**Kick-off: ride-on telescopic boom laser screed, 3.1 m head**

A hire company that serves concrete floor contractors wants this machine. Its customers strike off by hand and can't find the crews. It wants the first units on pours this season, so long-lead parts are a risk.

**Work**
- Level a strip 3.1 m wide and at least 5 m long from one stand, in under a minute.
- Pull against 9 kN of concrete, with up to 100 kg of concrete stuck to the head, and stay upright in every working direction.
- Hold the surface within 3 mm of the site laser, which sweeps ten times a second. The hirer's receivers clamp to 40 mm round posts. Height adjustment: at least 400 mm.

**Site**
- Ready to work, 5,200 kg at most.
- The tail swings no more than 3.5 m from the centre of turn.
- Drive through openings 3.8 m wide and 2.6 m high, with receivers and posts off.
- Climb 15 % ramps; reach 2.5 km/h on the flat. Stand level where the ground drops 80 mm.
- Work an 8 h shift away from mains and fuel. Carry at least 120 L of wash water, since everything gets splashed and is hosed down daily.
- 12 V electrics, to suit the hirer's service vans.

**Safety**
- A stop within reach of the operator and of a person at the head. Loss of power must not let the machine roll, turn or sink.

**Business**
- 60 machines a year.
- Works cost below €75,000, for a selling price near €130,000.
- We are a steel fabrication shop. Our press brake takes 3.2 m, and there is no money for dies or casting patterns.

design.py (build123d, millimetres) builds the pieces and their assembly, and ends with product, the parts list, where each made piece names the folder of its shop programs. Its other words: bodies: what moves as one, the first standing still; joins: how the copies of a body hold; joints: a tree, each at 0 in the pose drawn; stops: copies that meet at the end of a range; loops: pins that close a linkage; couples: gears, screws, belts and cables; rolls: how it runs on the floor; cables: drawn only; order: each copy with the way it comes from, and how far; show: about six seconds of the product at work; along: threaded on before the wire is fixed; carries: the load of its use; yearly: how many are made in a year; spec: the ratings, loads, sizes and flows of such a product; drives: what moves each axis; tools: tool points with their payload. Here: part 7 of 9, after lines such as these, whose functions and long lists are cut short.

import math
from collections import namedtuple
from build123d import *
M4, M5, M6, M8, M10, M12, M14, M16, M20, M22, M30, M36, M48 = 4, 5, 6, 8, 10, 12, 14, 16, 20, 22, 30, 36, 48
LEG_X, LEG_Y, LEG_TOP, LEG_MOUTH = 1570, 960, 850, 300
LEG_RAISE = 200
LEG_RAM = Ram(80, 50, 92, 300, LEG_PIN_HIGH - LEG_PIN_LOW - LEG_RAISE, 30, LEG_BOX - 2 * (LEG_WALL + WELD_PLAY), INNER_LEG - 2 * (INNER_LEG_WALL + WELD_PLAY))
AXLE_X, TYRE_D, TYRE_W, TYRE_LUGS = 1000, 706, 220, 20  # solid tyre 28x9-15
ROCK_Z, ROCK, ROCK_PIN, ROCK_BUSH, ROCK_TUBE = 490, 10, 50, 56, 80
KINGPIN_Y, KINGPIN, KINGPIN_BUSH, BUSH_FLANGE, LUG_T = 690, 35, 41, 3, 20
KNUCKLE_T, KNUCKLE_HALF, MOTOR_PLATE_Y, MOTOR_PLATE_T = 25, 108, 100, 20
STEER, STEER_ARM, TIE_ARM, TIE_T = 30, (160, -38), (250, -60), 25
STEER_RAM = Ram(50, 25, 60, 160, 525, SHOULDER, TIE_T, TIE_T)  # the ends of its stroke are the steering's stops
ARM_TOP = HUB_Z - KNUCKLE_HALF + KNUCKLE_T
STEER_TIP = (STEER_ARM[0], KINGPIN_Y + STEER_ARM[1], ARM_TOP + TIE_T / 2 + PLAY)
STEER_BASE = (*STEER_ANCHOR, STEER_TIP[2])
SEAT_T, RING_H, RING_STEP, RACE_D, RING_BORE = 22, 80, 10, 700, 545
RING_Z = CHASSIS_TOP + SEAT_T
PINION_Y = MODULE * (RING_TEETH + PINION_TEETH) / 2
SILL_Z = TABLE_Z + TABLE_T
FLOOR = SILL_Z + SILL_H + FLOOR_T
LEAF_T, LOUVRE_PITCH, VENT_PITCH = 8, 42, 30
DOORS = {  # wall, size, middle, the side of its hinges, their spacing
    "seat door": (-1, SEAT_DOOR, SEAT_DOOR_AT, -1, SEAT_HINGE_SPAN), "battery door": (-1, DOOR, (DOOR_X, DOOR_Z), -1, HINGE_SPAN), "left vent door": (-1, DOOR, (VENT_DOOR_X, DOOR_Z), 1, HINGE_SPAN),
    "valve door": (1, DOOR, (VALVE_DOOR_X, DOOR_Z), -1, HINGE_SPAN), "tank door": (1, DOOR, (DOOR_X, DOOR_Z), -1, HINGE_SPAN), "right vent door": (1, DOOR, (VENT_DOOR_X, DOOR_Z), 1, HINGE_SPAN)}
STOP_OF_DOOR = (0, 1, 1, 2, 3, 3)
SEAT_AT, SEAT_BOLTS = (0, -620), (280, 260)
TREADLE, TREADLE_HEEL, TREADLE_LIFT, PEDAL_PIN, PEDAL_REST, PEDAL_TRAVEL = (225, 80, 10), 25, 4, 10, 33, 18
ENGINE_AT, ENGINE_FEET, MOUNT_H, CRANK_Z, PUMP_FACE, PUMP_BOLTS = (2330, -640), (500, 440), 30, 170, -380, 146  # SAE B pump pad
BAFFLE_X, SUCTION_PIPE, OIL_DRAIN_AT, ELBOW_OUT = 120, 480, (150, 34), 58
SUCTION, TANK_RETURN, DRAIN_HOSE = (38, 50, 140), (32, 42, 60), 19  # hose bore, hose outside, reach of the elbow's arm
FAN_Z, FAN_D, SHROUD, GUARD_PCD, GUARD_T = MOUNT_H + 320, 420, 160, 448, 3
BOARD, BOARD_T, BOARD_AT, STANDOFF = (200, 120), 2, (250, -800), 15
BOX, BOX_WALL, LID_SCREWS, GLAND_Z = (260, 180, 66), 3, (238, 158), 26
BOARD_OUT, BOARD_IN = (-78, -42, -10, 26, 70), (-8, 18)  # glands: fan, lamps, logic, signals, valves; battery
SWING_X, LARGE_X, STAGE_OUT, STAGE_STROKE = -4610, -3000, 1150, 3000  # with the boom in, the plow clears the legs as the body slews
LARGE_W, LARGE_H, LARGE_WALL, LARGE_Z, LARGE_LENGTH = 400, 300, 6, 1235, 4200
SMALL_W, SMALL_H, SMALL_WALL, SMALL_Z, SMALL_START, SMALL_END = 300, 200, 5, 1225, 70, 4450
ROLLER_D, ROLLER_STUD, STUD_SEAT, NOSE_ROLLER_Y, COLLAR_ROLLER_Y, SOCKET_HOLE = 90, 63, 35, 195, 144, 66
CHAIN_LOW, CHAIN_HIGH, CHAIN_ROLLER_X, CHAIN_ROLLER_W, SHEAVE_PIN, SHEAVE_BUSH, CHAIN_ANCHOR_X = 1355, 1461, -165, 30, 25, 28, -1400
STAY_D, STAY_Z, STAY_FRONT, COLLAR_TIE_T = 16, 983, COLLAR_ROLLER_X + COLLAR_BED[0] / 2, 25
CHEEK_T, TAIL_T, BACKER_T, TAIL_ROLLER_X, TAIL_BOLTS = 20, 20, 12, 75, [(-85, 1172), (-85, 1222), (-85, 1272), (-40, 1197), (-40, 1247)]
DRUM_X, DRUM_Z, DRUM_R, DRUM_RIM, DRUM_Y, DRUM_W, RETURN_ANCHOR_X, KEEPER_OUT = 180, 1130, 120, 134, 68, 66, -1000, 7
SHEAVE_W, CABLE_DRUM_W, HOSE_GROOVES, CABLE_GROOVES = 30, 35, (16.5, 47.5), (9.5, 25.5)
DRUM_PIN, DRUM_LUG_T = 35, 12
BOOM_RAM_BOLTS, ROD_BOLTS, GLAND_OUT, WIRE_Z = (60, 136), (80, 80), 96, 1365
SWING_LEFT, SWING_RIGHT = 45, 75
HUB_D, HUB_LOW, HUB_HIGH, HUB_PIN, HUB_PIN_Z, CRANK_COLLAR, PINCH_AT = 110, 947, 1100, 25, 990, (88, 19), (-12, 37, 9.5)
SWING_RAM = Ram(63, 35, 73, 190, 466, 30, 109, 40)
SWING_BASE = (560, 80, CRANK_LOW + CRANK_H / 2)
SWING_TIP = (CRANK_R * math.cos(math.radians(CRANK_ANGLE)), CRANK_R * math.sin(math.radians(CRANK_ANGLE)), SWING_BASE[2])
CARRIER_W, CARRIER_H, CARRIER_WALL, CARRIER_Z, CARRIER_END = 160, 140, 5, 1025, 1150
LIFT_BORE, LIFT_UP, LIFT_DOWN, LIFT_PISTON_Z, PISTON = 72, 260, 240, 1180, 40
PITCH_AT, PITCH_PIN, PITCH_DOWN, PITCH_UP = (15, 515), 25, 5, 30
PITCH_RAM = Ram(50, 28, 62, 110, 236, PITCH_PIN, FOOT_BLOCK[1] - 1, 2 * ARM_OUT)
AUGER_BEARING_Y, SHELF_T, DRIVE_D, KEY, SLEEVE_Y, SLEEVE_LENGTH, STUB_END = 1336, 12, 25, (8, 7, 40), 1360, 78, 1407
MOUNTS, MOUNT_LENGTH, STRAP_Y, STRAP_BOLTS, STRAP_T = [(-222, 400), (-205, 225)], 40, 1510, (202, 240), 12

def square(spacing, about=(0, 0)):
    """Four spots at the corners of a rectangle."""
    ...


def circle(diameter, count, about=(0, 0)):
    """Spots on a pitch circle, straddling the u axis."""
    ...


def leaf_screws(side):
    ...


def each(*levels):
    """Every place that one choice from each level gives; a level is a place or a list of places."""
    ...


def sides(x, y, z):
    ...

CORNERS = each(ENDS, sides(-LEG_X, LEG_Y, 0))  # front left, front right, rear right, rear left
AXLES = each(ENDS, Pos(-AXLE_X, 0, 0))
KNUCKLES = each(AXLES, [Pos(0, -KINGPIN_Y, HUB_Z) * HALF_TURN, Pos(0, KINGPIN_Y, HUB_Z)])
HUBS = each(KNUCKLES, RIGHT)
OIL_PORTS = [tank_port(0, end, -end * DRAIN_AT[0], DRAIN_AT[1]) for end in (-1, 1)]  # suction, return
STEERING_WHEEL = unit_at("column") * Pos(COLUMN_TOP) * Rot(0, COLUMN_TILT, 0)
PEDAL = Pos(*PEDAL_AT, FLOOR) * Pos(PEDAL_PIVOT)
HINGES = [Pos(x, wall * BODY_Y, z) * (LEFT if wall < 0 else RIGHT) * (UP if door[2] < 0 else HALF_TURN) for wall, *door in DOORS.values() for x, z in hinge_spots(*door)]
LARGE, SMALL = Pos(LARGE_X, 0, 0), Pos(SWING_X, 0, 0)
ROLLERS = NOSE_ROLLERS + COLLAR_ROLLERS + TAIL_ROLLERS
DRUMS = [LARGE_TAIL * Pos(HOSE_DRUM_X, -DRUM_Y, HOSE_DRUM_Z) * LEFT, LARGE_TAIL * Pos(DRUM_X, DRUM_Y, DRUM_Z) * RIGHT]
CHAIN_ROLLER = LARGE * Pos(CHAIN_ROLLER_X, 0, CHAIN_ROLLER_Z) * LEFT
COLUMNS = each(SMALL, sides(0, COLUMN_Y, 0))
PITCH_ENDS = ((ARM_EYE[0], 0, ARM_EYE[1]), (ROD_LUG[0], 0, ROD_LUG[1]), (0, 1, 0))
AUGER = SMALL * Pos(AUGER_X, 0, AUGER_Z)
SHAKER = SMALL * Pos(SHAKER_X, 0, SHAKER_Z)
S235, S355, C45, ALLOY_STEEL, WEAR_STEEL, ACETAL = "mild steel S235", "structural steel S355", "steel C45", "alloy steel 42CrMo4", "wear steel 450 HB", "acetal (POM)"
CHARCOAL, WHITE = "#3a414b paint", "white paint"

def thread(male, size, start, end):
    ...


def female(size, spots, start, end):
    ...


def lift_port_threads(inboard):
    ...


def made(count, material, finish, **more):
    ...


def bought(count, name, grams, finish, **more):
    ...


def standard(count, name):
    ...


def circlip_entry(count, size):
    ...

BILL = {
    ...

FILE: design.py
    "Door leaf": bought(12, "torque hinge 70 x 64, 4 N m, black zinc, tapped M6", 55, "black plastic", threads=female(M6, leaf_screws(1), 0, LEAF_T), material="zinc"),
    "Hinge screw": standard(24, "ISO7380 M6x10"),
    "Leaf screw": standard(24, "ISO7380 M6x10"),
    "Door pull": bought(7, "flush pull 110 x 34, with its clamp bracket", 140, "black plastic", material="zinc"),
    "Armrest shell": made(1, S235, WHITE),
    "Armrest side": made(2, S235, WHITE),
    "Seat": bought(1, "operator's seat with side bolsters, slide rails and seat switch", 14000, "#1c1d22 plastic", threads=female(M8, square(SEAT_BOLTS), 0, 18), material="PVC"),
    "Seat bolt": standard(4, "ISO4017 M8x16"),
    # Controls
    "Steering column": bought(1, "tilting steering column with CAN angle sensor, direction lever, horn button and 360 mm wheel", 13000, "#1c1d22 plastic"),
    "Steering wheel": bought(1, "tilting steering column with CAN angle sensor, direction lever, horn button and 360 mm wheel", 1800, "#1c1d22 plastic"),
    "Pedal base": bought(1, "electronic floor pedal, 18 degrees of travel, twin return springs, two Hall sensors and idle switch, 5 V, IP67", 700, "black paint", material="aluminium"),
    "Pedal treadle": bought(1, "electronic floor pedal, 18 degrees of travel, twin return springs, two Hall sensors and idle switch, 5 V, IP67", 450, "black paint", material="aluminium"),
    "Horn": bought(1, "electronic horn and reversing alarm 12 V 12 W, 107 dB, two inputs, IP67", 350, "black plastic", material="PA6-GF30"),
    "Start relays": bought(1, "sealed relay and fuse module 12 V: start relay 70 A with 40 A fuse, glow relay 70 A with 60 A fuse, actuator relay 20 A with 7.5 A fuse, coils 0.2 A, IP67", 600, "black plastic", material="PA6-GF30"),
    "Screen box shell": made(1, S235, WHITE),
    "Screen box side": made(2, S235, WHITE),
    "Screen": bought(1, "7 inch touch screen with CAN, 12 V 8 W, sealed", 1100, "black plastic"),
    "Screen screw": standard(4, "ISO7380 M5x20"),
    "Screen nut": standard(4, "ISO4032 M5"),
    "Antenna": bought(1, "whip antenna with M6 stud", 40, "white plastic", threads=[thread(True, M6, (0, 0, 0), (0, 0, -11))]),
    "Antenna nut": standard(1, "ISO4032 M6"),
    "Console shell": made(1, S235, WHITE),
    "Console side": made(2, S235, WHITE),
    "Console grommet": bought(4, "push-in rubber grommet for a 25 mm hole, 25 x 19, 3 mm panel", 3, "black rubber", material="rubber", flexible=True),
    "Console bolt": standard(8, "ISO4017 M8x12"),
    "Joystick": bought(1, "two-axis CAN joystick with thumb rocker, 12 V", 600, "black plastic"),
    "Joystick screw": standard(4, "ISO7380 M5x16"),
    "Joystick nut": standard(4, "ISO4032 M5"),
    "Stop button": bought(2, "emergency stop button 22 mm, 40 mm head, twist release, 2 NC, IP67", 70, "red plastic", threads=[thread(True, M22, (0, 0, 0), (0, 0, -16))]),
    "Key switch": bought(1, "starter key switch 22 mm, 12 V 30 A", 70, "black plastic", threads=[thread(True, M22, (0, 0, 0), (0, 0, -16))]),
    "Panel nut": bought(3, "panel nut M22 x 1.5", 6, "black plastic", threads=female(M22, [(0, 0)], 0, 5)),
    "Work lamp": bought(2, "LED work lamp 12 V 27 W on a swivel foot, tapped M10", 650, "aluminium", threads=female(M10, [(0, 0)], 0, 20)),
    "Lamp bolt": standard(2, "ISO4017 M10x25"),
    # Power, tanks and electrics under the hood
    "Engine mount": bought(4, "rubber buffer mount 70 x 30 M10, two studs", 330, "black rubber", threads=[thread(True, M10, (0, 0, 0), (0, 0, -14)), thread(True, M10, (0, 0, MOUNT_H), (0, 0, MOUNT_H + 25))]),
    "Engine": bought(1, "four-cylinder diesel engine 34 kW at 2800 rpm with starter, alternator 12 V 60 A, glow plugs, stop solenoid, CAN speed actuator 12 V 40 W, sump drain cock, fuel pump and filter, air cleaner and SAE B pump pad", 195000, "#5b6670 paint", threads=[thread(False, M12, (PUMP_FACE, y, CRANK_Z), (PUMP_FACE + 26, y, CRANK_Z)) for y in (-PUMP_BOLTS / 2, PUMP_BOLTS / 2)], material="cast iron"),
    "Engine nut": standard(4, "ISO7040 M10"),
    "Pump": bought(1, "load-sensing axial piston pump 28 cm3, 180 bar, SAE B flange, splined shaft", 18000, "black paint"),
    "Pump screw": standard(2, "ISO4762 M12x35"),
    "Radiator": bought(1, "radiator 480 x 560 for 35 kW, with fan shroud and outlet duct", 20000, "black paint", material="aluminium",
                       threads=[thread(False, M6, (-SHROUD, y, z), (8 - SHROUD, y, z)) for y, z in circle(GUARD_PCD, 4, (0, FAN_Z))]),
    "Fan guard": bought(2, "half finger guard for a 400 mm fan, 8 mm gaps", 650, "black paint"),
    "Guard bolt": standard(12, "ISO4017 M6x10"),
    "Silencer": bought(1, "exhaust silencer 180 x 440 on a stand, with tail pipe", 9000, "blackened steel"),
    "Battery": bought(1, "starter battery 12 V 100 Ah in a tray, with isolator and a 50 A fuse for the controls", 25000, "black plastic"),
    "Controller": bought(1, "sealed CAN levelling controller 12 V 10 W, 16 valve outputs of 3 A", 1200, "aluminium"),
    "Oil cooler": bought(1, "air-blast oil cooler 8 kW with fan 12 V 120 W, return filter and filling coupling", 14000, "aluminium"),
    "Main valves": bought(1, "hydraulic valve bank, 4 proportional sections 12 V 30 W, with relief 180 bar, boom-out relief 70 bar, load sensing with a shuttle for the head's signal, slew brake valve and counterbalance valves", 22000, "blackened steel"),
    "Washer pump": bought(1, "oil-driven washer pump 12 l/min, 150 bar, with lance coupling", 12000, "brass"),
    "Water tank": bought(1, "polyethylene water tank 150 l on a base, with filling coupling", 11000, "white plastic", material="HDPE"),
    "Unit bolt": standard(36, "ISO4017 M8x20"),
    "Tank floor": made(2, S235, CHARCOAL),
    "Tank shell": made(2, S235, CHARCOAL),
    "Tank wall": made(2, S235, CHARCOAL),
    "Oil tank wall": made(2, S235, CHARCOAL),
    "Tank boss": made(10, S235, CHARCOAL),
    "Large tank boss": made(2, S235, CHARCOAL),
    "Tank baffle": made(2, S235, "steel"),
    "Fuel filler": bought(1, "remote fuel filler with vented cap, a spigot for a 38 mm hose and a vent nipple", 900, "red plastic"),
    "Filler bolt": standard(2, "ISO4017 M8x12"),
    "Breather": bought(1, "filler breather M36 x 2 with dipstick", 250, "black plastic", threads=[thread(True, M36, (0, 0, 0), (0, 0, -16))]),
    "Oil stub": bought(1, "adjustable stud elbow M48 x 2 with sealing ring and 0.3 bar check valve, for hose of 32 mm bore", 950, "zinc steel", threads=[thread(True, M48, (0, 0, 0), (0, 0, -16))]),
    "Suction pipe": bought(1, "adjustable stud elbow M48 x 2 with sealing ring, lockable ball valve DN40 and a 480 mm suction pipe of 38 mm bore, for hose of 38 mm bore", 2700, "zinc steel", threads=[thread(True, M48, (0, 0, 0), (0, 0, -16))]),
    "Fuel sender": bought(1, "fuel level sender M36 x 2, 12 V, with return and vent nipples", 350, "aluminium", threads=[thread(True, M36, (0, 0, 0), (0, 0, -16))]),
    "Tank fitting": bought(1, "fuel cock M36 x 2 with sealing ring, for hose of 6 mm bore", 380, "zinc steel", threads=[thread(True, M36, (0, 0, 0), (0, 0, -16))]),
    "Drain tee": bought(1, "stud tee M36 x 2 with sealing ring, for hoses of 10 and 5 mm bore", 390, "zinc steel", threads=[thread(True, M36, (0, 0, 0), (0, 0, -16))]),
    "Drain cock": bought(1, "drain ball valve M36 x 2 with sealing ring, for hose of 13 mm bore", 430, "zinc steel", threads=[thread(True, M36, (0, 0, 0), (0, 0, -16))]),
    "Floor grommet": bought(1, "push-in rubber grommet for a 25 mm hole, 25 x 19, 4 mm panel", 3, "black rubber", material="rubber", flexible=True),
    "Fuel elbow": bought(1, "elbow M36 x 2 with sealing ring, for a 38 mm hose", 300, "black plastic", threads=[thread(True, M36, (0, 0, 0), (0, 0, -16))]),
    "Tank plug": bought(4, "screw plug M36 x 2 with sealing ring", 190, "zinc steel", threads=[thread(True, M36, (0, 0, 0), (0, 0, -16))]),
    "Oil tank bolt": standard(4, "ISO4017 M8x12"),
    "Fuel tank bolt": standard(4, "ISO4017 M8x16"),
    "Board standoff": bought(6, "hexagon standoff M4 x 15, male-female, 10 mm stud with sealing ring", 6, "brass", threads=[thread(True, M4, (0, 0, 0), (0, 0, -10)), thread(False, M4, (0, 0, STANDOFF), (0, 0, 5))]),
    "Relay board": made(1, "FR4", "green plastic"),
    "Relay box": bought(1, "die-cast enclosure 260 x 180 x 66, IP67, with seven cable glands M16", 1300, "aluminium", material="aluminium", threads=female(M4, square(LID_SCREWS), BOX[2], BOX[2] - 12)),
    "Box lid": bought(1, "lid with gasket for a die-cast enclosure 260 x 180", 390, "aluminium", material="aluminium"),
    "Lid screw": standard(4, "ISO7380 M4x12"),
    "Board screw": standard(6, "ISO7380 M4x8"),
    # Boom: large section
    "Large tube": made(1, S355, CHARCOAL),
    "Large track": made(2, WEAR_STEEL, CHARCOAL),
    "Top strap": made(2, S355, CHARCOAL),
    "Grease plug": bought(14, "low-head screw plug M10", 8, "zinc steel", threads=[thread(True, M10, (0, 0, 0), (0, 0, -5))]),
    "Collar cheek": made(2, S355, CHARCOAL),
    "Collar flange": made(2, S355, CHARCOAL),
    "Collar bridge": made(1, S355, CHARCOAL),
    "Collar tie": made(1, S355, CHARCOAL),
    "Collar bed": made(1, S355, CHARCOAL),
    "Collar pedestal": made(2, S355, CHARCOAL),
    "Sheave lug": made(2, S355, CHARCOAL),
    "Chain roller": made(1, ALLOY_STEEL, "zinc steel"),
    "Sheave bush": bought(1, "self-lubricating bronze bush 25 x 28 x 30", 35, "bronze"),
    "Sheave pin": made(1, C45, "zinc steel"),
    "Sheave clip": circlip_entry(1, SHEAVE_PIN),
    "Tail cheek": made(2, S355, CHARCOAL),
    "Tail plate": made(1, S355, CHARCOAL),
    "Drum lug": made(4, S355, CHARCOAL),
    "Drum": made(1, ACETAL, "white plastic"),
    "Cable drum": made(1, ACETAL, "white plastic"),
    "Rope sheave": bought(1, "steel sheave 268 for 10 mm wire rope, groove R5.3, with a self-lubricating bronze bush 35 x 30", 7300, "zinc steel"),
    "Keeper bolt": standard(2, "ISO4017 M10x110"),
    "Keeper nut": standard(6, "ISO7040 M10"),
    "Drum pin": made(2, C45, "zinc steel"),

    "Drum clip": circlip_entry(2, DRUM_PIN),
    "Tail backer": made(2, S355, CHARCOAL),
    "Tail washer": standard(10, "ISO7089 M12"),
    "Tail bolt": standard(10, "ISO4017 M12x40"),
    "Boom stay": made(1, S355, CHARCOAL, threads=[thread(True, STAY_D, (x, 0, 0), (x + 50, 0, 0)) for x in (0, LARGE_LENGTH + TAIL_T - STAY_FRONT - 6)]),
    "Stay nut": standard(2, "ISO4032 M16"),
    "Boom cylinder barrel": bought(1, "hydraulic cylinder 63/50 x 3000, flange mounted, fed through its hollow rod, 180 bar", 40000, "black paint"),
    "Boom cylinder rod": bought(1, "hydraulic cylinder 63/50 x 3000, flange mounted, fed through its hollow rod, 180 bar", 33000, "chrome", threads=female(M16, square(ROD_BOLTS), 0, -25)),
    "Barrel screw": standard(4, "ISO4762 M16x40"),
    "Rod bolt": standard(4, "ISO4017 M16x40"),
    "Stroke sensor": bought(1, "draw-wire sensor 3.5 m, CAN, 12 V 1 W", 900, "aluminium", threads=female(M6, [(0, -30), (0, 30)], 0, 14)),
    "Sensor bolt": standard(2, "ISO4017 M6x30"),
    # Boom: small section, rollers, pads and rope ends
    "Small tube": made(1, S355, CHARCOAL),
    "Small track": made(2, S355, CHARCOAL),
    "Small tail plate": made(1, S355, CHARCOAL),
    "Small tail cheek": made(2, S355, CHARCOAL),
    "Tail hose clamp": bought(1, "split twin hose clamp with rubber liners, for 24 and 28 mm", 260, "aluminium"),
    "Tail cable clamp": bought(1, "split twin cable clamp with rubber liners, for 12 and 11 mm", 160, "aluminium"),
    "Stud boss": made(4, S355, CHARCOAL),
    "Roller stud": bought(8, "stud-type track roller NUKR 90: 90 x 35, stud 30 x 63, M30 x 1.5, sealed", 900, "blackened steel", threads=[thread(True, M30, (0, 0, 4 - STUD_SEAT), (0, 0, -ROLLER_STUD))]),
    "Roller": bought(8, "stud-type track roller NUKR 90: 90 x 35, stud 30 x 63, M30 x 1.5, sealed", 1100, "blackened steel"),
    "Roller nut": bought(8, "thin nut ISO 8675 M30 x 1.5", 110, "zinc steel", threads=female(M30, [(0, 0)], 0, 15)),
    "Wear pad": made(12, ACETAL, "white plastic"),
    "Nose pad bolt": standard(4, "ISO4017 M10x50"),
    "Roof pad bolt": standard(4, "ISO4017 M10x30"),
    "Collar pad screw": standard(4, "ISO7380 M10x35"),
    "Pad bolt": standard(12, "ISO4017 M10x40"),
    "Rope end": bought(2, "swage stud M16 x 90 for 10 mm wire rope", 260, "zinc steel", threads=[thread(True, M16, (0, 0, 25), (0, 0, -65))]),
    "Chain end": bought(2, "anchor bolt M16 x 90 for leaf chain LH0844", 300, "zinc steel", threads=[thread(True, M16, (0, 0, 25), (0, 0, -65))]),
    "Rope lock nut": standard(4, "ISO4032 M16"),
    "Rope nut": standard(2, "ISO4032 M16"),
    # Boom tip and swing
    "Tip cheek": made(2, S355, CHARCOAL),
    "Tip top": made(1, S355, CHARCOAL),
    "Tip bottom": made(1, S355, CHARCOAL),
    "Tip sleeve": made(1, S355, CHARCOAL),
    "Tip boss": made(1, S355, CHARCOAL),
    "Tip tongue": made(2, S355, CHARCOAL),
    "Hose bar": made(1, S355, CHARCOAL),
    "Boom hose clamp": bought(1, "hose clamp for four lines, 24, 28, 12 and 11 mm", 110, "aluminium"),
    "Boom clamp bolt": standard(6, "ISO4017 M6x50"),
    "Tip backer": made(2, S355, CHARCOAL),
    "Top backer": made(1, S355, CHARCOAL),
    "Tip washer": standard(8, "ISO7089 M12"),
    "Tip bolt": standard(6, "ISO4017 M12x30"),
    "Tip top bolt": standard(2, "ISO4017 M12x40"),
    "Clip screw": standard(4, "ISO4762 M8x12"),
    "Upper swing bush": bought(1, "flanged self-lubricating bronze bush 60 x 68 x 35", 330, "bronze"),
    "Lower swing bush": bought(1, "flanged self-lubricating bronze bush 80 x 88 x 20", 320, "bronze"),
    "Swing crank": made(2, S355, CHARCOAL),
    "Crank web": made(1, S355, CHARCOAL),
    "Crank collar": bought(1, "slit clamping collar 60 x 88 x 19", 450, "blackened steel", threads=[thread(False, M8, (1, *PINCH_AT[1:]), (22, *PINCH_AT[1:]))]),
    "Crank collar screw": standard(1, "ISO4762 M8x25"),
    "Crank pin": made(1, C45, "zinc steel"),
    "Crank pin clip": circlip_entry(1, SWING_RAM.pin),
    "Swing barrel": bought(1, "hydraulic cylinder 63/35 x 190 with position sensor, eye ends for 30 mm pins, 180 bar", 5500, "black paint"),
    "Swing rod": bought(1, "hydraulic cylinder 63/35 x 190 with position sensor, eye ends for 30 mm pins, 180 bar", 3600, "chrome"),
    "Swing pin": made(1, C45, "zinc steel"),
    "Swing clip": circlip_entry(1, SWING_RAM.pin),
    # Carrier
    "Carrier beam": made(1, S355, CHARCOAL),
    "Swing shaft": made(1, ALLOY_STEEL, "zinc steel"),
    "Carrier hub": made(1, S355, CHARCOAL),
    "Hub pin": made(1, ALLOY_STEEL, "zinc steel"),
    "Hub clip": circlip_entry(1, HUB_PIN),
    "Swing cap": made(1, S355, CHARCOAL),
    "Swing cap screw": standard(3, "ISO4762 M12x40"),
    "Fork plate": made(4, S355, CHARCOAL),
    "Fork end": made(2, S355, CHARCOAL),
    "Carrier cap": made(2, S235, CHARCOAL),
    "Trunnion cap": made(4, C45, "zinc steel"),
    "Trunnion bolt": standard(24, "ISO4017 M8x20"),
    "Valve box shell": made(1, S235, CHARCOAL),
    "Valve box side": made(1, S235, CHARCOAL),
    "Valve box stop side": made(1, S235, CHARCOAL),
    "Valve box bolt": standard(4, "ISO7380 M5x10"),
    "Valve pad": made(2, S355, CHARCOAL),
    "Head valves": bought(1, "hydraulic valve bank, 6 load-sensing sections 12 V 30 W: proportional ones of 0.2 to 6 l/min for both lifts and the swing, solenoid ones for pitch, auger and vibrator; with flow-sharing compensators, lock valves, port reliefs of 180 bar on swing, pitch and lifts and of 145 bar on the auger, and CAN driver", 17000, "blackened steel"),
    "Head valve bolt": standard(4, "ISO4017 M8x20"),
    "Hose clamp": bought(2, "twin hose clamp 20 mm", 50, "aluminium"),
    "Hose clamp bolt": standard(2, "ISO4762 M5x45"),
    # Lifts
    "Left guide": bought(1, "through-rod hydraulic cylinder 72/60 x 500 with trunnion block and CAN rod position sensor, 180 bar", 17000, CHARCOAL, threads=lift_port_threads(1)),
    "Left column": bought(1, "through-rod hydraulic cylinder 72/60 x 500 with trunnion block and CAN rod position sensor, 180 bar", 17000, "chrome", threads=female(M16, [(0, 0)], 0, 36)),
    "Right guide": bought(1, "through-rod hydraulic cylinder 72/60 x 500 with slotted trunnion block and CAN rod position sensor, 180 bar", 17000, CHARCOAL, threads=lift_port_threads(-1)),
    "Right column": bought(1, "through-rod hydraulic cylinder 72/60 x 500 with slotted trunnion block and CAN rod position sensor, 180 bar", 17000, "chrome", threads=female(M16, [(0, 0)], 0, 36)),
    "Port elbow": bought(2, "adjustable stud elbow ISO 6149 M14 x 1.5 with hose end for 5 mm bore", 130, "zinc steel", threads=[thread(True, M14, (0, 0, 0), (0, 0, -12))]),
    "Mast collar": made(2, C45, CHARCOAL),
    "Collar screw": standard(2, "ISO4026 M6x8"),
    "Mast": made(2, S355, CHARCOAL),
    "Mast plug": bought(2, "ribbed rubber plug for a 35 mm tube bore", 15, "black rubber", material="rubber"),
    "Mast lever": bought(2, "clamping lever M8 x 32", 70, "black plastic", threads=[thread(True, M8, (0, 0, 32), (0, 0, 0))]),
    "Receiver": bought(2, "360 degree laser receiver, CAN, 12 V 3 W, with clamp for a 40 mm mast", 2200, "#f7b50a plastic"),
    "Receiver window": bought(8, "360 degree laser receiver, CAN, 12 V 3 W, with clamp for a 40 mm mast", 30, "#c8102e plastic"),
    "Foot block": made(2, S355, CHARCOAL),
    "Pitch arm": made(4, S355, CHARCOAL),
    "Column bolt": standard(2, "ISO4017 M16x55"),
    "Foot bolt": standard(2, "ISO4017 M12x50"),
    "Arm cap": made(4, C45, CHARCOAL),
    "Arm cap bolt": standard(16, "ISO4017 M8x20"),
    "Pitch barrel": bought(2, "hydraulic cylinder 50/28 x 110, trunnion mounted, 180 bar", 5200, CHARCOAL),
    "Pitch rod": bought(2, "hydraulic cylinder 50/28 x 110, trunnion mounted, 180 bar", 3000, "chrome"),
    # Head
    "Head beam": made(1, S355, CHARCOAL),
    "Beam belly": made(1, S355, CHARCOAL),
    "Head end": made(1, S355, CHARCOAL),
    "Open head end": made(1, S355, CHARCOAL),
    "Pitch lug": made(4, S355, CHARCOAL),
    "Pitch pin": made(4, C45, "zinc steel"),
    "Pitch clip": circlip_entry(4, PITCH_PIN),
    "Cover rib": made(8, S355, CHARCOAL),
    "Rib tab": made(16, S355, CHARCOAL),
    "Bearing shelf": made(2, S355, CHARCOAL),
    "Shelf gusset": made(1, S355, CHARCOAL),
    "Bearing arm": made(1, S355, CHARCOAL),
    "Bearing hanger": made(1, S355, CHARCOAL),
    "Hanger top": made(2, S355, CHARCOAL),
    "Hanger web": made(1, S355, CHARCOAL),
    "Short hanger web": made(1, S355, CHARCOAL),
    "Hanger plate": made(1, S355, CHARCOAL),
    "Open hanger plate": made(1, S355, CHARCOAL),
    "Tilt sensor": bought(1, "two-axis inclinometer 0.1 degree, CAN, 12 V 1 W", 900, CHARCOAL),
    "Tilt sensor bolt": standard(2, "ISO4762 M4x10"),
    # Plow
    "Plow tube": made(1, S355, CHARCOAL),
    "Plow end": made(2, S355, CHARCOAL),
    "Plow shim": made(2, S235, "zinc steel"),
    "Plow blade": made(1, WEAR_STEEL, CHARCOAL),
    "Blade rib": made(5, S355, CHARCOAL),
    "Plow washer": standard(8, "ISO7089 M12"),
    "Plow bolt": standard(8, "ISO4017 M12x30"),
    # Auger
    "Auger tube": made(1, S355, CHARCOAL),
    "Auger flight": made(2, S235, CHARCOAL),
    "Auger stub": made(2, ALLOY_STEEL, CHARCOAL),
    "Auger key": bought(1, "parallel key DIN 6885 A 8 x 7 x 40", 12, "steel"),
    "Auger sleeve": bought(1, "sealed all-steel curved-tooth gear coupling 70 x 78, 600 N m, both bores 25 with keyways", 1500, "blackened steel", threads=[thread(False, M8, (-25, 0, 18), (-DRIVE_D / 2, 0, 18))]),
    "Sleeve screw": standard(1, "ISO4026 M8x12"),
    "Auger bearing": bought(2, "pillow block UEP207 with clamp collar and triple lip seals, for a 35 mm shaft", 1380, CHARCOAL),
    "Auger bearing ring": bought(2, "pillow block UEP207 with clamp collar and triple lip seals, for a 35 mm shaft", 220, "steel"),
    "Auger bearing bolt": standard(4, "ISO4017 M12x30"),
    "Auger motor": bought(1, "hydraulic orbital motor 200 cm3, SAE A flange, 25 mm keyed shaft, 400 N m", 6500, "#1f8fe0 paint"),
    "Auger motor shaft": bought(1, "hydraulic orbital motor 200 cm3, SAE A flange, 25 mm keyed shaft, 400 N m", 900, "steel"),
    "Auger motor screw": standard(2, "ISO4762 M12x30"),
    # Vibrating float
    "Float tube": made(1, S355, CHARCOAL),
    "Float sole": made(1, S355, CHARCOAL),
    "Float end": made(2, S355, CHARCOAL),
    "Float strap": made(2, S355, CHARCOAL),
    "Float lug": made(6, S355, CHARCOAL),
    "Strap nut": standard(10, "ISO4032 M12"),
    "Strap bolt": standard(10, "ISO4017 M12x40"),
    "Float mount": bought(4, "rubber buffer mount 60 x 40 M12, stud 14 mm and tapped hole", 260, "black rubber", threads=[thread(True, M12, (0, 0, 0), (0, 0, -14)), thread(False, M12, (0, 0, MOUNT_LENGTH), (0, 0, MOUNT_LENGTH - 18))]),
    "Mount washer": bought(4, "large washer ISO 7093 M12", 22, "zinc steel"),
    "Mount bolt": standard(4, "ISO4017 M12x30"),
    "Shaker pad": made(5, S355, CHARCOAL),
    "Shaker bracket": made(1, S355, CHARCOAL),
    "Shaker bearing": bought(5, "pillow block UEP205 with clamp collar, for a 25 mm shaft", 680, "zinc steel"),
    "Shaker bearing ring": bought(5, "pillow block UEP205 with clamp collar, for a 25 mm shaft", 110, "steel"),
    "Shaker bearing bolt": standard(10, "ISO4017 M12x30"),
    "Eccentric shaft": made(1, C45, "steel"),
    "Eccentric weight": made(4, S235, "zinc steel"),
    "Weight screw": standard(4, "ISO4026 M8x16"),
    "Shaker coupling": bought(1, "jaw coupling with clamp hubs, 25 to 16 mm", 420, "aluminium"),
    "Shaker motor": bought(1, "hydraulic gear motor 4 cm3 with a 25 bar shaft seal, 3600 rpm, 10 N m", 2800, "black paint"),
    "Shaker motor shaft": bought(1, "hydraulic gear motor 4 cm3 with a 25 bar shaft seal, 3600 rpm, 10 N m", 300, "steel"),
    "Shaker motor screw": standard(2, "ISO4762 M8x20"),
    "Head cover": made(2, S235, CHARCOAL),
    "Cover nut": standard(16, "CLINCH M6"),
    "Cover bolt": standard(16, "ISO4017 M6x16"),
}


def copies(*names):
    """Copies by name: "Rail" is all of them, "Rail-2" one, "Joist-3..6" a run."""
    found = []
    for name in names:
        piece, _, run = name.partition("-")
        first, _, last = (run or f"1..{BILL[piece][0]}").partition("..")
        found += [f"{piece}-{k}" for k in range(int(first), int(last or first) + 1)]
    return found


BODIES = {
    "chassis": copies("Rail"),
    "front left leg": copies("Inner leg-1", "Leg pad-1..8", "Foot-1", "Leg cylinder rod-1", "Leg foot pin-1", "Leg foot clip-1"),
    "front right leg": copies("Inner leg-2", "Leg pad-9..16", "Foot-2", "Leg cylinder rod-2", "Leg foot pin-2", "Leg foot clip-2"),
    "rear right leg": copies("Inner leg-3", "Leg pad-17..24", "Foot-3", "Leg cylinder rod-3", "Leg foot pin-3", "Leg foot clip-3"),
    "rear left leg": copies("Inner leg-4", "Leg pad-25..32", "Foot-4", "Leg cylinder rod-4", "Leg foot pin-4", "Leg foot clip-4"),
    "front axle": copies("Axle side-1..2", "Axle floor-1", "Axle top-1..2", "Kingpin lug-1..4", "Axle bulkhead-1..2", "Rock tube-1", "Rock bush", "Steering bracket-1",
        "Kingpin-1..4", "Kingpin clip-1..4", "Steering base screw-1", "Steering nut-4"),
    "front left knuckle": copies("Motor plate-1", "Knuckle plate-1", "Steering arm-1", "Kingpin bush-1..2", "Tie rod screw-1", "Steering nut-1", "Wheel motor-1", "Wheel motor bolt-1..4"),
    "front right knuckle": copies("Motor plate-2", "Knuckle plate-2", "Steering arm-2", "Kingpin bush-3..4", "Tie rod screw-2", "Steering rod screw-1", "Steering nut-2..3", "Wheel motor-2",
        "Wheel motor bolt-5..8"),
    "rear right knuckle": copies("Motor plate-3", "Knuckle plate-3", "Steering arm-3", "Kingpin bush-5..6", "Tie rod screw-3", "Steering nut-5", "Wheel motor-3", "Wheel motor bolt-9..12"),
    "rear left knuckle": copies("Motor plate-4", "Knuckle plate-4", "Steering arm-4", "Kingpin bush-7..8", "Tie rod screw-4", "Steering rod screw-2", "Steering nut-6..7", "Wheel motor-4",
        "Wheel motor bolt-13..16"),
    "front tie rod": copies("Tie rod-1"),
    "rear tie rod": copies("Tie rod-2"),
    "front steering barrel": copies("Steering barrel-1"),
    "rear steering barrel": copies("Steering barrel-2"),
    "front steering rod": copies("Steering rod-1"),
    "rear steering rod": copies("Steering rod-2"),
    "front left wheel": copies("Wheel hub-1", "Rim-1", "Tyre-1", "Wheel bolt-1..6", "Wheel cover-1", "Wheel cover screw-1..6"),
    "front right wheel": copies("Wheel hub-2", "Rim-2", "Tyre-2", "Wheel bolt-7..12", "Wheel cover-2", "Wheel cover screw-7..12"),
    "rear right wheel": copies("Wheel hub-3", "Rim-3", "Tyre-3", "Wheel bolt-13..18", "Wheel cover-3", "Wheel cover screw-13..18"),
    "rear left wheel": copies("Wheel hub-4", "Rim-4", "Tyre-4", "Wheel bolt-19..24", "Wheel cover-4", "Wheel cover screw-19..24"),
    "upper body": copies("Inner ring", "Inner ring screw", "Swivel spool", "Slew drive", "Slew drive screw", "Turntable", "Pinion guard", "Left housing side",
        "Right housing side", "Housing floor", "Housing roof", "Nose flange", "Nose rib", "Lamp shelf", "Nose bed", "Nose pedestal", "Roof track", "Pad packer",
        "Rope anchor", "Return anchor", "Anchor rib", "End lug", "Sill", "Joist", "Sill lug", "Sill cap", "Left floor", "Right floor", "Tapping plate",
        "Heavy tapping plate", "Weight pad", "Hand rail", "Rail foot", "Rail post", "Counterweight", "Counterweight bolt", "Rear weight", "Rear weight bolt",
        "End plate", "End plate bolt", "Floor mat",
        "Left edge tube", "Right edge tube", "Left roof", "Right roof", "Middle roof", "Hood cheek", "Left side panel", "Right side panel", "Seat box top",
        "Seat bearer", "Seat box side", "Hood foot", "Hood bolt", "Door stop", "Door magnet", "Magnet nut", "Door hinge", "Hinge screw", "Armrest shell", "Armrest side",
        "Seat", "Seat bolt", "Steering column", "Screen box shell", "Screen box side", "Screen", "Screen screw", "Screen nut", "Antenna", "Antenna nut", "Console shell",
        "Console side", "Console grommet", "Console bolt", "Joystick", "Joystick screw", "Joystick nut", "Stop button-1", "Key switch", "Panel nut-1..2", "Pedal base", "Horn", "Start relays", "Cooler bulkhead",
        "Take up post", "Take up spring", "Hose grip", "Cable grip", "Take up bolt", "Keeper nut-3..6", "Oil tank wall", "Large tank boss", "Drain tee", "Drain cock", "Floor grommet", "Work lamp",
        "Lamp bolt", "Engine mount", "Engine", "Engine nut", "Pump", "Pump screw", "Radiator", "Silencer", "Battery", "Controller", "Oil cooler", "Main valves",
        "Washer pump", "Water tank", "Unit bolt", "Tank floor", "Tank shell", "Tank wall", "Tank boss", "Fuel filler", "Filler bolt", "Breather", "Oil stub",
        "Tank baffle", "Suction pipe", "Fuel sender", "Fan guard", "Guard bolt", "Service cover", "Service nut", "Wing screw", "Relay box", "Box lid", "Lid screw",
        "Tank fitting", "Fuel elbow", "Tank plug", "Oil tank bolt", "Fuel tank bolt", "Board standoff", "Relay board", "Board screw", "Boom cylinder rod", "Rod bolt",
        "Stroke sensor", "Sensor bolt", "Roller stud-1..2", "Roller nut-1..2", "Wear pad-1..4", "Nose pad bolt", "Roof pad bolt", "Chain end-1", "Rope end-1", "Rope lock nut-1..2",
        "Rope nut"),
    "slew pinion": copies("Slew pinion"),
    "battery door": copies("Door-1", "Door leaf-3..4", "Leaf screw-5..8"),
    "tank door": copies("Door-2", "Door leaf-9..10", "Leaf screw-17..20"),
    "left vent door": copies("Vent door-1", "Door leaf-5..6", "Leaf screw-9..12", "Door pull-2..3"),
    "right vent door": copies("Vent door-2", "Door leaf-11..12", "Leaf screw-21..24", "Door pull-4..5"),
    "valve door": copies("Vent door-3", "Door leaf-7..8", "Leaf screw-13..16", "Door pull-6..7"),
    "seat door": copies("Seat door", "Door leaf-1..2", "Leaf screw-1..4", "Door pull-1"),
    "steering wheel": copies("Steering wheel"),
    "pedal": copies("Pedal treadle"),
    "large section": copies("Large tube", "Large track", "Top strap", "Grease plug", "Collar cheek", "Collar flange", "Collar bridge", "Collar tie", "Collar bed",
        "Collar pedestal", "Sheave lug", "Sheave pin", "Sheave clip", "Tail cheek", "Tail plate", "Drum lug", "Drum pin", "Drum clip", "Keeper bolt", "Keeper nut-1..2", "Tail backer", "Tail washer",
        "Tail bolt", "Boom stay", "Stay nut", "Boom cylinder barrel", "Barrel screw", "Stud boss-1..2", "Roller stud-3..6", "Roller nut-3..6", "Wear pad-5..10",
        "Collar pad screw", "Pad bolt-1..8"),
    "chain roller": copies("Chain roller", "Sheave bush"),
    "rope sheave": copies("Rope sheave"),
    "left drum": copies("Drum-1"),
    "right drum": copies("Cable drum"),
    "small section": copies("Small tube", "Small track", "Small tail plate", "Small tail cheek", "Tail hose clamp", "Tail cable clamp", "Stud boss-3..4", "Roller stud-7..8", "Roller nut-7..8",
        "Wear pad-11..12", "Pad bolt-9..12", "Chain end-2", "Rope end-2", "Rope lock nut-3..4", "Tip cheek", "Tip top", "Tip bottom", "Tip sleeve", "Tip boss", "Tip tongue",
        "Hose bar", "Boom hose clamp", "Boom clamp bolt", "Tip backer", "Top backer", "Tip washer", "Tip bolt", "Tip top bolt", "Clip screw", "Upper swing bush", "Lower swing bush",
        "Swing pin", "Swing clip"),
    "left nose roller": copies("Roller-1"),
    "right nose roller": copies("Roller-2"),
    "left collar roller": copies("Roller-3"),
    "right collar roller": copies("Roller-4"),
    "left large tail roller": copies("Roller-5"),
    "right large tail roller": copies("Roller-6"),
    "left small tail roller": copies("Roller-7"),
    "right small tail roller": copies("Roller-8"),
    "carrier": copies("Swing crank", "Crank web", "Crank collar", "Crank collar screw", "Carrier hub", "Hub pin", "Hub clip", "Crank pin", "Crank pin clip", "Carrier beam", "Swing shaft", "Swing cap", "Swing cap screw",
        "Fork plate", "Fork end", "Carrier cap", "Trunnion cap", "Trunnion bolt", "Valve box shell", "Valve box side", "Valve box stop side", "Stop button-2", "Panel nut-3", "Valve box bolt", "Valve pad", "Head valves",
        "Head valve bolt", "Hose clamp", "Hose clamp bolt"),
    "swing barrel": copies("Swing barrel"),
    "swing rod": copies("Swing rod"),
    "left guide": copies("Left guide", "Port elbow-1"),
    "left column": copies("Left column", "Mast collar-1", "Collar screw-1", "Mast-1", "Mast plug-1", "Mast lever-1", "Receiver-1", "Receiver window-1..4",
        "Foot block-1", "Pitch arm-1..2", "Column bolt-1", "Foot bolt-1", "Arm cap-1..2", "Arm cap bolt-1..8"),
    "right guide": copies("Right guide", "Port elbow-2"),
    "right column": copies("Right column", "Mast collar-2", "Collar screw-2", "Mast-2", "Mast plug-2", "Mast lever-2", "Receiver-2", "Receiver window-5..8",
        "Foot block-2", "Pitch arm-3..4", "Column bolt-2", "Foot bolt-2", "Arm cap-3..4", "Arm cap bolt-9..16"),
    "left pitch barrel": copies("Pitch barrel-1"),
    "right pitch barrel": copies("Pitch barrel-2"),
    "left pitch rod": copies("Pitch rod-1"),
    "right pitch rod": copies("Pitch rod-2"),
    "head": copies("Head beam", "Head end", "Pitch lug", "Pitch pin", "Pitch clip", "Cover rib", "Rib tab", "Bearing shelf", "Shelf gusset", "Hanger top", "Hanger web",
        "Hanger plate", "Beam belly", "Open head end", "Bearing arm", "Bearing hanger", "Short hanger web", "Open hanger plate",
        "Tilt sensor", "Tilt sensor bolt", "Plow tube", "Plow end", "Plow shim", "Plow blade", "Blade rib", "Plow washer", "Plow bolt", "Auger bearing",
        "Auger bearing bolt", "Auger motor", "Auger motor screw", "Float tube", "Float sole", "Float end", "Float strap", "Float lug", "Strap nut", "Strap bolt", "Float mount",
        "Mount washer", "Mount bolt", "Shaker pad", "Shaker bracket", "Shaker bearing", "Shaker bearing bolt", "Shaker motor", "Shaker motor screw", "Head cover",
        "Cover nut", "Cover bolt"),
    "auger": copies("Auger tube", "Auger flight", "Auger stub", "Auger key", "Auger sleeve", "Sleeve screw", "Auger bearing ring", "Auger motor shaft"),
    "eccentric shaft": copies("Shaker bearing ring", "Eccentric shaft", "Eccentric weight", "Weight screw", "Shaker coupling", "Shaker motor shaft"),
}


# ---- Joins

def joined(how, first, *others):
    """Joins the copies of each of the others to the first; where both have several, the larger number is shared out in equal runs."""
    joins = []
    for other in others:
        a, b = copies(first), copies(other)
        count = max(len(a), len(b))
        joins += [[a[k * len(a) // count], b[k * len(b) // count], how] for k in range(count)]
    return joins


WELDS = [  # MAG fillet and butt welds
    ("Rail", "Rock stop"), ("Rail-1", "Cross member", "End beam", "Axle hanger"), ("Rail-2", "Cross member", "End beam", "Axle hanger"),
    ("End beam", "Leg housing", "Leg gusset", "Step backer"), ("Chassis deck", "Rail", "Cross member", "Ring seat", "Axle hanger"),
    ("Seat brace-1", "Rail-1", "Cross member-1"), ("Seat brace-2", "Rail-2", "Cross member-1"), ("Seat brace-3", "Rail-2", "Cross member-2"), ("Seat brace-4", "Rail-1", "Cross member-2"),
    ("Leg housing", "Leg collar", "Leg lid", "Leg gusset"), ("Leg band", "Leg lid"), ("Axle hanger-3", "Axle side-4"), ("Axle hanger-4", "Axle side-3"),
    ("Step rung", "Step hanger"), ("Inner leg", "Foot"), ("Axle side-1", "Axle top-1..2", "Kingpin lug-1..4", "Axle bulkhead-1..2"),
    ("Axle side-2", "Axle top-1..2", "Kingpin lug-1..4", "Axle bulkhead-1..2"), ("Axle side-3", "Axle top-3..4", "Kingpin lug-5..8", "Axle bulkhead-3..4"),
    ("Axle side-4", "Axle top-3..4", "Kingpin lug-5..8", "Axle bulkhead-3..4"), ("Axle floor", "Axle side"), ("Axle bulkhead", "Kingpin lug"),
    ("Rock tube", "Axle side"), ("Rock tube-2", "Axle hanger-3..4"), ("Steering bracket-1", "Axle side-2"), ("Steering bracket-2", "Axle side-4"),
    ("Motor plate", "Knuckle plate", "Steering arm"), ("Turntable", "Pinion guard", "Left housing side", "Right housing side", "Housing floor", "Joist-5..8"),
    ("Left housing side", "Housing floor", "Housing roof", "Nose flange", "Nose rib-1", "Lamp shelf-1", "Nose bed", "Roof track-1", "Pad packer-1", "End lug-1", "Joist-1", "Joist-3", "Joist-5", "Joist-7", "Joist-9", "Joist-11", "Joist-13", "Left floor", "Hand rail"),
    ("Right housing side", "Housing floor", "Housing roof", "Nose flange", "Nose rib-2", "Lamp shelf-2", "Nose bed", "Roof track-2", "Pad packer-2", "End lug-2", "Joist-2", "Joist-4", "Joist-6", "Joist-8", "Joist-10", "Joist-12", "Joist-14", "Right floor"),
    ("Housing floor", "Nose bed", "Return anchor", "Anchor rib", "Take up post"), ("Housing roof", "Nose flange", "Roof track", "Rope anchor", "Rail foot"),
    ("Nose bed", "Nose pedestal"), ("Return anchor", "Anchor rib"),
    ("Sill-1", "Joist-1", "Joist-3", "Joist-5", "Joist-7", "Joist-9", "Joist-11", "Joist-13", "Sill cap-1", "Sill cap-3"),
    ("Sill-2", "Joist-2", "Joist-4", "Joist-6", "Joist-8", "Joist-10", "Joist-12", "Joist-14", "Sill cap-2", "Sill cap-4"), ("Sill lug", "Sill-1"),
    ("Sill cap-1", "Joist-1"), ("Sill cap-2", "Joist-2"),
    ("Left floor", "Sill-1", "Joist-1", "Joist-3", "Joist-5", "Joist-7", "Joist-9", "Joist-11", "Joist-13", "Tapping plate-1..20", "Heavy tapping plate", "Weight pad-1..4", "Rail post"),
    ("Right floor", "Sill-2", "Joist-2", "Joist-4", "Joist-6", "Joist-8", "Joist-10", "Joist-12", "Joist-14", "Tapping plate-21..40", "Weight pad-5..8"),
    ("Hand rail", "Rail foot", "Rail post"), ("Rail post-1", "Joist-1"), ("Rail post-2", "Joist-1"), ("Left edge tube", "Left roof", "Left side panel", "Seat box side"),
    ("Right edge tube", "Right roof", "Right side panel"), ("Left roof", "Middle roof"), ("Right roof", "Middle roof", "Hood cheek"), ("Middle roof", "Hood cheek"), ("Cooler bulkhead", "Right side panel", "Hood cheek"),
    ("Left side panel", "Hood foot-2..4", "Door stop-2"), ("Right side panel", "Hood foot-5..8", "Door stop-3..4"),
    ("Seat box top", "Seat bearer", "Seat box side", "Armrest shell", "Armrest side"), ("Seat box side", "Hood foot-1", "Door stop-1"),
    ("Armrest shell", "Armrest side"), ("Screen box shell", "Screen box side"), ("Console shell", "Console side"), ("Tank floor", "Tank shell", "Tank baffle"),
    ("Oil tank wall", "Tank floor-1", "Tank shell-1", "Tank boss-1..4", "Large tank boss"), ("Tank wall", "Tank floor-2", "Tank shell-2", "Tank boss-5..8"),
    ("Tank shell", "Tank boss-9..10"), ("Large tube", "Large track", "Top strap", "Collar cheek", "Collar bridge", "Tail backer"),
    ("Collar cheek", "Collar flange"), ("Collar bridge", "Collar cheek", "Sheave lug"), ("Collar tie", "Collar cheek", "Collar bed"),
    ("Collar bed", "Collar cheek", "Collar pedestal"), ("Tail cheek-1", "Stud boss-1"), ("Tail cheek-2", "Stud boss-2"), ("Tail plate", "Tail cheek", "Drum lug"),
    ("Small tube", "Small track", "Small tail plate", "Tip backer", "Top backer"), ("Small tail plate", "Small tail cheek"), ("Small tail cheek-1", "Stud boss-3"),
    ("Small tail cheek-2", "Stud boss-4"), ("Tip cheek-2", "Tip tongue"), ("Tip top", "Tip cheek", "Tip boss"), ("Tip bottom", "Tip cheek", "Tip sleeve"),
    ("Hose bar", "Tip cheek-1"), ("Crank web", "Swing crank"), ("Carrier beam", "Carrier hub", "Fork plate", "Carrier cap", "Valve pad"), ("Fork end", "Fork plate"),
    ("Valve box shell", "Valve box side", "Valve box stop side"), ("Foot block", "Pitch arm"), ("Head beam", "Beam belly", "Head end", "Open head end", "Pitch lug", "Cover rib", "Shelf gusset"),
    ("Beam belly", "Head end", "Open head end", "Shelf gusset"), ("Open head end", "Hanger top-2", "Short hanger web"), ("Bearing arm", "Pitch lug-4", "Open head end", "Bearing hanger"),
    ("Bearing shelf-2", "Bearing hanger"), ("Hanger top-2", "Short hanger web", "Open hanger plate"), ("Short hanger web", "Open hanger plate"),
    ("Head end", "Bearing shelf-1", "Hanger top-1", "Hanger web"), ("Cover rib", "Rib tab-1..8", "Rib tab-9..16"), ("Bearing shelf-1", "Shelf gusset"), ("Hanger top-1", "Hanger web", "Hanger plate"),
    ("Hanger web", "Hanger plate"), ("Plow tube", "Plow end", "Plow blade", "Blade rib"), ("Plow blade", "Blade rib", "Plow end"), ("Auger tube", "Auger flight", "Auger stub"),
    ("Auger flight-1", "Auger flight-2"), ("Float tube", "Float sole", "Float end", "Float strap", "Float lug", "Shaker pad", "Shaker bracket"), ("Float sole", "Float end"),
    ("Float end", "Float strap"),
]
PRESSED = [("Rock bush", "Rock tube-1"), ("Kingpin bush-1", "Knuckle plate-1"), ("Kingpin bush-3", "Knuckle plate-2"), ("Kingpin bush-5", "Knuckle plate-3"), ("Kingpin bush-7", "Knuckle plate-4"),
           ("Kingpin bush-2", "Steering arm-1"), ("Kingpin bush-4", "Steering arm-2"), ("Kingpin bush-6", "Steering arm-3"), ("Kingpin bush-8", "Steering arm-4"),
           ("Leg pad", "Inner leg"), ("Service nut", "Left roof"), ("Mast plug", "Mast"), ("Head cover", "Cover nut-1..8", "Cover nut-9..16"), ("Sheave bush", "Chain roller"), ("Upper swing bush", "Tip boss"), ("Lower swing bush", "Tip sleeve")]
CLAMPED = [("Receiver", "Mast"), ("Crank collar", "Swing shaft"), ("Auger bearing ring", "Auger stub"), ("Shaker bearing ring", "Eccentric shaft"),
           ("Shaker coupling", "Eccentric shaft", "Shaker motor shaft"), ("Door pull-1", "Seat door"), ("Door pull-2..7", "Vent door")]
JOINS = [join for how, groups in (("weld", WELDS), ("press", PRESSED), ("clamp", CLAMPED), ("glue", [("Floor mat", "Left floor")])) for group in groups for join in joined(how, *group)]

# ---- Joints, loops, stops and drives

X, Y, Z = [1, 0, 0], [0, 1, 0], [0, 0, 1]
JOINTS, LOOPS, STOPS, DRIVES = [], [], [], []


def spot(place):
    return [round(value, 3) for value in place.position]


def hinge(name, carrier, body, place, axis, span=None, **more):
    JOINTS.append({"name": name, "type": "hinge", "on": carrier, "moves": body, "at": spot(place), "axis": axis, **({"range": span} if span else {}), **more})


def slide(name, carrier, body, place, axis, span, stops=None):
    JOINTS.append({"name": name, "type": "slide", "on": carrier, "moves": body, "at": spot(place), "axis": axis, "range": span})
    STOPS.extend({"joint": name, "at": end, "between": stops} for end in span if stops)


def drive(joint, fixed, moving, rated, peak, speed, brake=True):
    """A cylinder's brake is its lock valves."""
    DRIVES.append({"joint": joint, "by": [fixed, moving], "rated": rated, "peak": peak, "speed": speed, "brake": brake})


def linkage(name, ram, carrier, base, tip, axis, moved):
    """A cylinder between two pins, which closes a loop."""
    way = tip.position - base.position
    hinge(f"{name} cylinder", carrier, f"{name} barrel", base, axis)
    slide(f"{name} stroke", f"{name} barrel", f"{name} rod", tip, list(way.normalized()), [ram.closed - way.length, ram.closed + ram.stroke - way.length])
    LOOPS.append({"between": [f"{name} rod", moved], "at": spot(tip), "axis": axis})


CORNER_NAMES = ["front left", "front right", "rear right", "rear left"]
hinge("rock", "chassis", "front axle", Pos(-AXLE_X, 0, ROCK_Z), X, [-ROCK, ROCK], holds_by="load")
STOPS += [{"joint": "rock", "at": end, "between": ["Axle side-1", stop]} for end, stop in ((-ROCK, "Rock stop-1"), (ROCK, "Rock stop-2"))]
for k, (end, axle) in enumerate((("front", "front axle"), ("rear", "chassis"))):
    led, leading = (f"{corner} knuckle" for corner in CORNER_NAMES[2 * k:2 * k + 2])
    tie = each(AXLES[k], sides(TIE_ARM[0], KINGPIN_Y + TIE_ARM[1], ARM_TOP + TIE_T / 2))
    hinge(f"{end} steering", axle, leading, KNUCKLES[2 * k + 1], Z, [-STEER, STEER])
    hinge(f"{end} kingpin", axle, led, KNUCKLES[2 * k], Z)
    hinge(f"{end} tie", leading, f"{end} tie rod", tie[1], Z)
    LOOPS.append({"between": [f"{end} tie rod", led], "at": spot(tie[0]), "axis": Z})
    linkage(f"{end} steering", STEER_RAM, axle, AXLES[k] * Pos(STEER_BASE), AXLES[k] * Pos(STEER_TIP), Z, leading)
    drive(f"{end} steering", f"Steering barrel-{k + 1}", f"Steering rod-{k + 1}", 2500, 3400, 15)
for k, corner in enumerate(CORNER_NAMES):
    cylinder = [f"Leg cylinder barrel-{k + 1}", f"Leg cylinder rod-{k + 1}"]
    slide(f"{corner} leg", "chassis", f"{corner} leg", CORNERS[k] * Pos(0, 0, LEG_MOUTH), Z, [LEG_RAISE - LEG_RAM.stroke, LEG_RAISE], cylinder)
    drive(f"{corner} leg", *cylinder, 80000, 90000, 40)
    hinge(f"{corner} wheel", f"{corner} knuckle", f"{corner} wheel", HUBS[k] * Pos(0, 0, MOTOR_PLATE_Y), [0, -1, 0])
    drive(f"{corner} wheel", f"Wheel motor-{k + 1}", f"Wheel hub-{k + 1}", 1200, 1500, 135)

hinge("slew", "chassis", "upper body", Pos(0, 0, RING_Z + RING_H / 2), Z, [-180, 180])
hinge("pinion", "upper body", "slew pinion", Pos(0, PINION_Y, SILL_Z), Z)
drive("slew", "Slew drive-1", "Slew pinion-1", 18000, 22900, 12)  # 620 N m x 6.2 x 110 / 17, less the losses; the brake holds 40 000
hinge("steering wheel", "upper body", "steering wheel", STEERING_WHEEL, list(Plane(STEERING_WHEEL).z_dir), holds_by="hand")
hinge("pedal", "upper body", "pedal", PEDAL, [0, -1, 0], [0, PEDAL_TRAVEL], holds_by=["Pedal base-1", "Pedal treadle-1"])
STOPS += [{"joint": "pedal", "at": end, "between": ["Pedal treadle-1", "Pedal base-1"]} for end in (0, PEDAL_TRAVEL)]
for k, (name, (wall, _, _, side, _)) in enumerate(DOORS.items()):
    leaves, panel = [f"Door hinge-{2 * k + 1}", f"Door leaf-{2 * k + 1}"], BODIES[name][0]
    hinge(name, "upper body", name, HINGES[2 * k] * Pos(0, 0, LEAF_T), [0, 0, -wall * side], [0, 180], holds_by=leaves)
    STOPS += [{"joint": name, "at": 0, "between": [panel, f"Door stop-{STOP_OF_DOOR[k] + 1}"]}, {"joint": name, "at": 180, "between": leaves}]

STAGE = [-STAGE_OUT, STAGE_STROKE - STAGE_OUT]
slide("telescope", "upper body", "large section", Pos(0, 0, SMALL_Z), [-1, 0, 0], STAGE, ["Boom cylinder barrel-1", "Boom cylinder rod-1"])
slide("second stage", "large section", "small section", Pos(LARGE_X, 0, SMALL_Z), [-1, 0, 0], STAGE)
drive("telescope", "Boom cylinder barrel-1", "Boom cylinder rod-1", 18000, 20700, 200)  # the pull; the head has half the force and twice the speed
for k, (place, carrier) in enumerate([("nose", "upper body"), ("collar", "large section"), ("large tail", "large section"), ("small tail", "small section")]):
    for j, side in enumerate(("left", "right")):
        hinge(f"{side} {place} roller", carrier, f"{side} {place} roller", ROLLERS[2 * k + j] * Pos(0, 0, 18), Y)
hinge("chain roller", "large section", "chain roller", CHAIN_ROLLER, Y)
hinge("rope sheave", "large section", "rope sheave", DRUMS[1] * Pos(0, 0, SHEAVE_W / 2), Y)
hinge("left drum", "large section", "left drum", DRUMS[0] * Pos(0, 0, DRUM_W / 2), Y)
hinge("right drum", "large section", "right drum", DRUMS[1] * Pos(0, 0, DRUM_W - CABLE_DRUM_W / 2), Y)

hinge("swing", "small section", "carrier", SMALL * Pos(0, 0, SMALL_Z), Z, [-SWING_RIGHT, SWING_LEFT])
linkage("swing", SWING_RAM, "small section", SMALL * Pos(SWING_BASE), SMALL * Pos(SWING_TIP), Z, "carrier")
drive("swing", "Swing barrel-1", "Swing rod-1", 1800, 2000, 15)

# The head hangs between the two lifts; the right barrel's trunnions slide in its slots when the head takes a cross slope.
# The slots allow 6.2 degrees; by the inclinometer the controller stops both lifts at 5.
TRUNNIONS, PIVOTS = each(COLUMNS, Pos(0, 0, CARRIER_Z)), each(COLUMNS, Pos(PITCH_AT[0], 0, PITCH_AT[1]))
hinge("cross slope", "carrier", "left guide", TRUNNIONS[0], X)
slide("left lift", "left guide", "left column", TRUNNIONS[0], Z, [-LIFT_DOWN, LIFT_UP], ["Left guide-1", "Left column-1"])
hinge("pitch", "left column", "head", PIVOTS[0], Y, [-PITCH_DOWN, PITCH_UP])
hinge("right pivot", "head", "right column", PIVOTS[1], Y)
slide("right lift", "right column", "right guide", TRUNNIONS[1], [0, 0, -1], [-LIFT_DOWN, LIFT_UP], ["Right guide-1", "Right column-1"])
LOOPS.append({"between": ["right guide", "carrier"], "at": spot(TRUNNIONS[1]), "axis": X, "type": "slot", "along": Y})
for k, side in enumerate(("left", "right")):
    drive(f"{side} lift", f"{side.title()} guide-1", f"{side.title()} column-1", 16000, 22000, 80)
    linkage(f"{side} pitch", PITCH_RAM, f"{side} column", *(COLUMNS[k] * Pos(end) for end in PITCH_ENDS[:2]), Y, "head")
drive("pitch", "Pitch barrel-1", "Pitch rod-1", 4000, 5000, 5)  # the right cylinder shares the left one's valve and is not counted
hinge("auger", "head", "auger", AUGER, [0, -1, 0])  # its underside throws toward the plow, and its right-hand flights unload to the right
drive("auger", "Auger motor-1", "Auger motor shaft-1", 350, 400, 1200, brake=False)
hinge("vibrator", "head", "eccentric shaft", SHAKER, Y)
drive("vibrator", "Shaker motor-1", "Shaker motor shaft-1", 8, 10, 21600, brake=False)

# ---- Hoses, ropes and cables

def cable(diameter, bend, *way, shift=(0, 0, 0), finish="black rubber"):
    """A line laid along straight runs with round bends. A body's name says what carries the corners after it, a number gives their radius."""
    corners, radii = [], []
    for item in way:
        if isinstance(item, str):
            body = item
        elif isinstance(item, tuple):
            corners.append((body, Vector(item) + Vector(shift)))
            radii.append(bend)
        else:
            bend = item
    runs = [b - a for (_, a), (_, b) in zip(corners, corners[1:])]
    wanted = [0, *(radius * math.tan(math.radians(a.get_angle(b)) / 2) for radius, a, b in zip(radii[1:], runs, runs[1:])), 0]
    room = [min(1, run.length / (a + b + 1)) for run, a, b in zip(runs, wanted, wanted[1:])]
    points = []
    for k, (body, corner) in enumerate(corners):
        tangent = wanted[k] * min(room[max(k - 1, 0):k + 1])
        for side, run in ((-1, runs[k - 1] if k else None), (1, runs[k] if k < len(runs) else None)):
            if run and (not points or (corner + run.normalized() * side * tangent - Vector(points[-1][1])).length > 2):
                points.append([body, [round(v, 1) for v in corner + run.normalized() * side * tangent], [round(v, 3) for v in run.normalized()]])
    return [{"d": diameter, "finish": finish, "through": points}]


def pair(diameter, bend, gap, *way):
    """The two hoses of a motor or cylinder, or the two leads of a lamp, side by side."""
    return [line for side in (-0.5, 0.5) for line in cable(diameter, bend, *way, shift=Vector(gap) * side)]


def round_drum(y, reach=DRUM_X, z=DRUM_Z, radius=DRUM_R):
    """The corners at which a line turns round a drum, from the housing's floor toward the small section."""
    x = LARGE_X + LARGE_LENGTH + reach
    return ["large section", radius, (x - 30, y, z - radius), (x + radius, y, z - radius), (x + radius, y, z + radius), (x - 30, y, z + radius), "small section"]


def coiled(body, top, bottom, turns, radius=14):
    """The points of a coiled cord, four to a turn."""
    step = (Vector(bottom) - Vector(top)) / (4 * turns)
    quarters = [(1, 0), (0, 1), (-1, 0), (0, -1)]
    return [[body, [round(v, 1) for v in Vector(top) + step * k + Vector(u * radius, w * radius, 0)], [-w, u, round(step.Z / radius / 1.57, 3)]] for k in range(4 * turns + 1) for u, w in [quarters[k % 4]]]


BAY, WIRE, CORD, HEAD_HOSE = "upper body", 8, 5, 16
LOW_RUN, HIGH_RUN = DRUM_Z - DRUM_R, DRUM_Z + DRUM_R
BOARD_Z = FLOOR + GLAND_Z
SUCTION_END, RETURN_END = (tuple(spot(port * Pos(0, arm * hose[2], ELBOW_OUT))) for port, arm, hose in zip(OIL_PORTS, (-1, 1), (SUCTION, TANK_RETURN)))


def from_board(k):
    """The corners by which a lead leaves the relay box through a gland, and passes round its front."""
    x, y, front = BOARD_AT[0] + BOARD_OUT[k], BOARD_AT[1] - BOX[1] / 2 - 48 - 10 * k, BOARD_AT[0] - BOX[0] / 2 - 12 - 10 * k
    return [(x, BOARD_AT[1] - BOARD[1] / 2 + 6, BOARD_Z), (x, y, BOARD_Z), (front, y, BOARD_Z), (front, -680, BOARD_Z)]
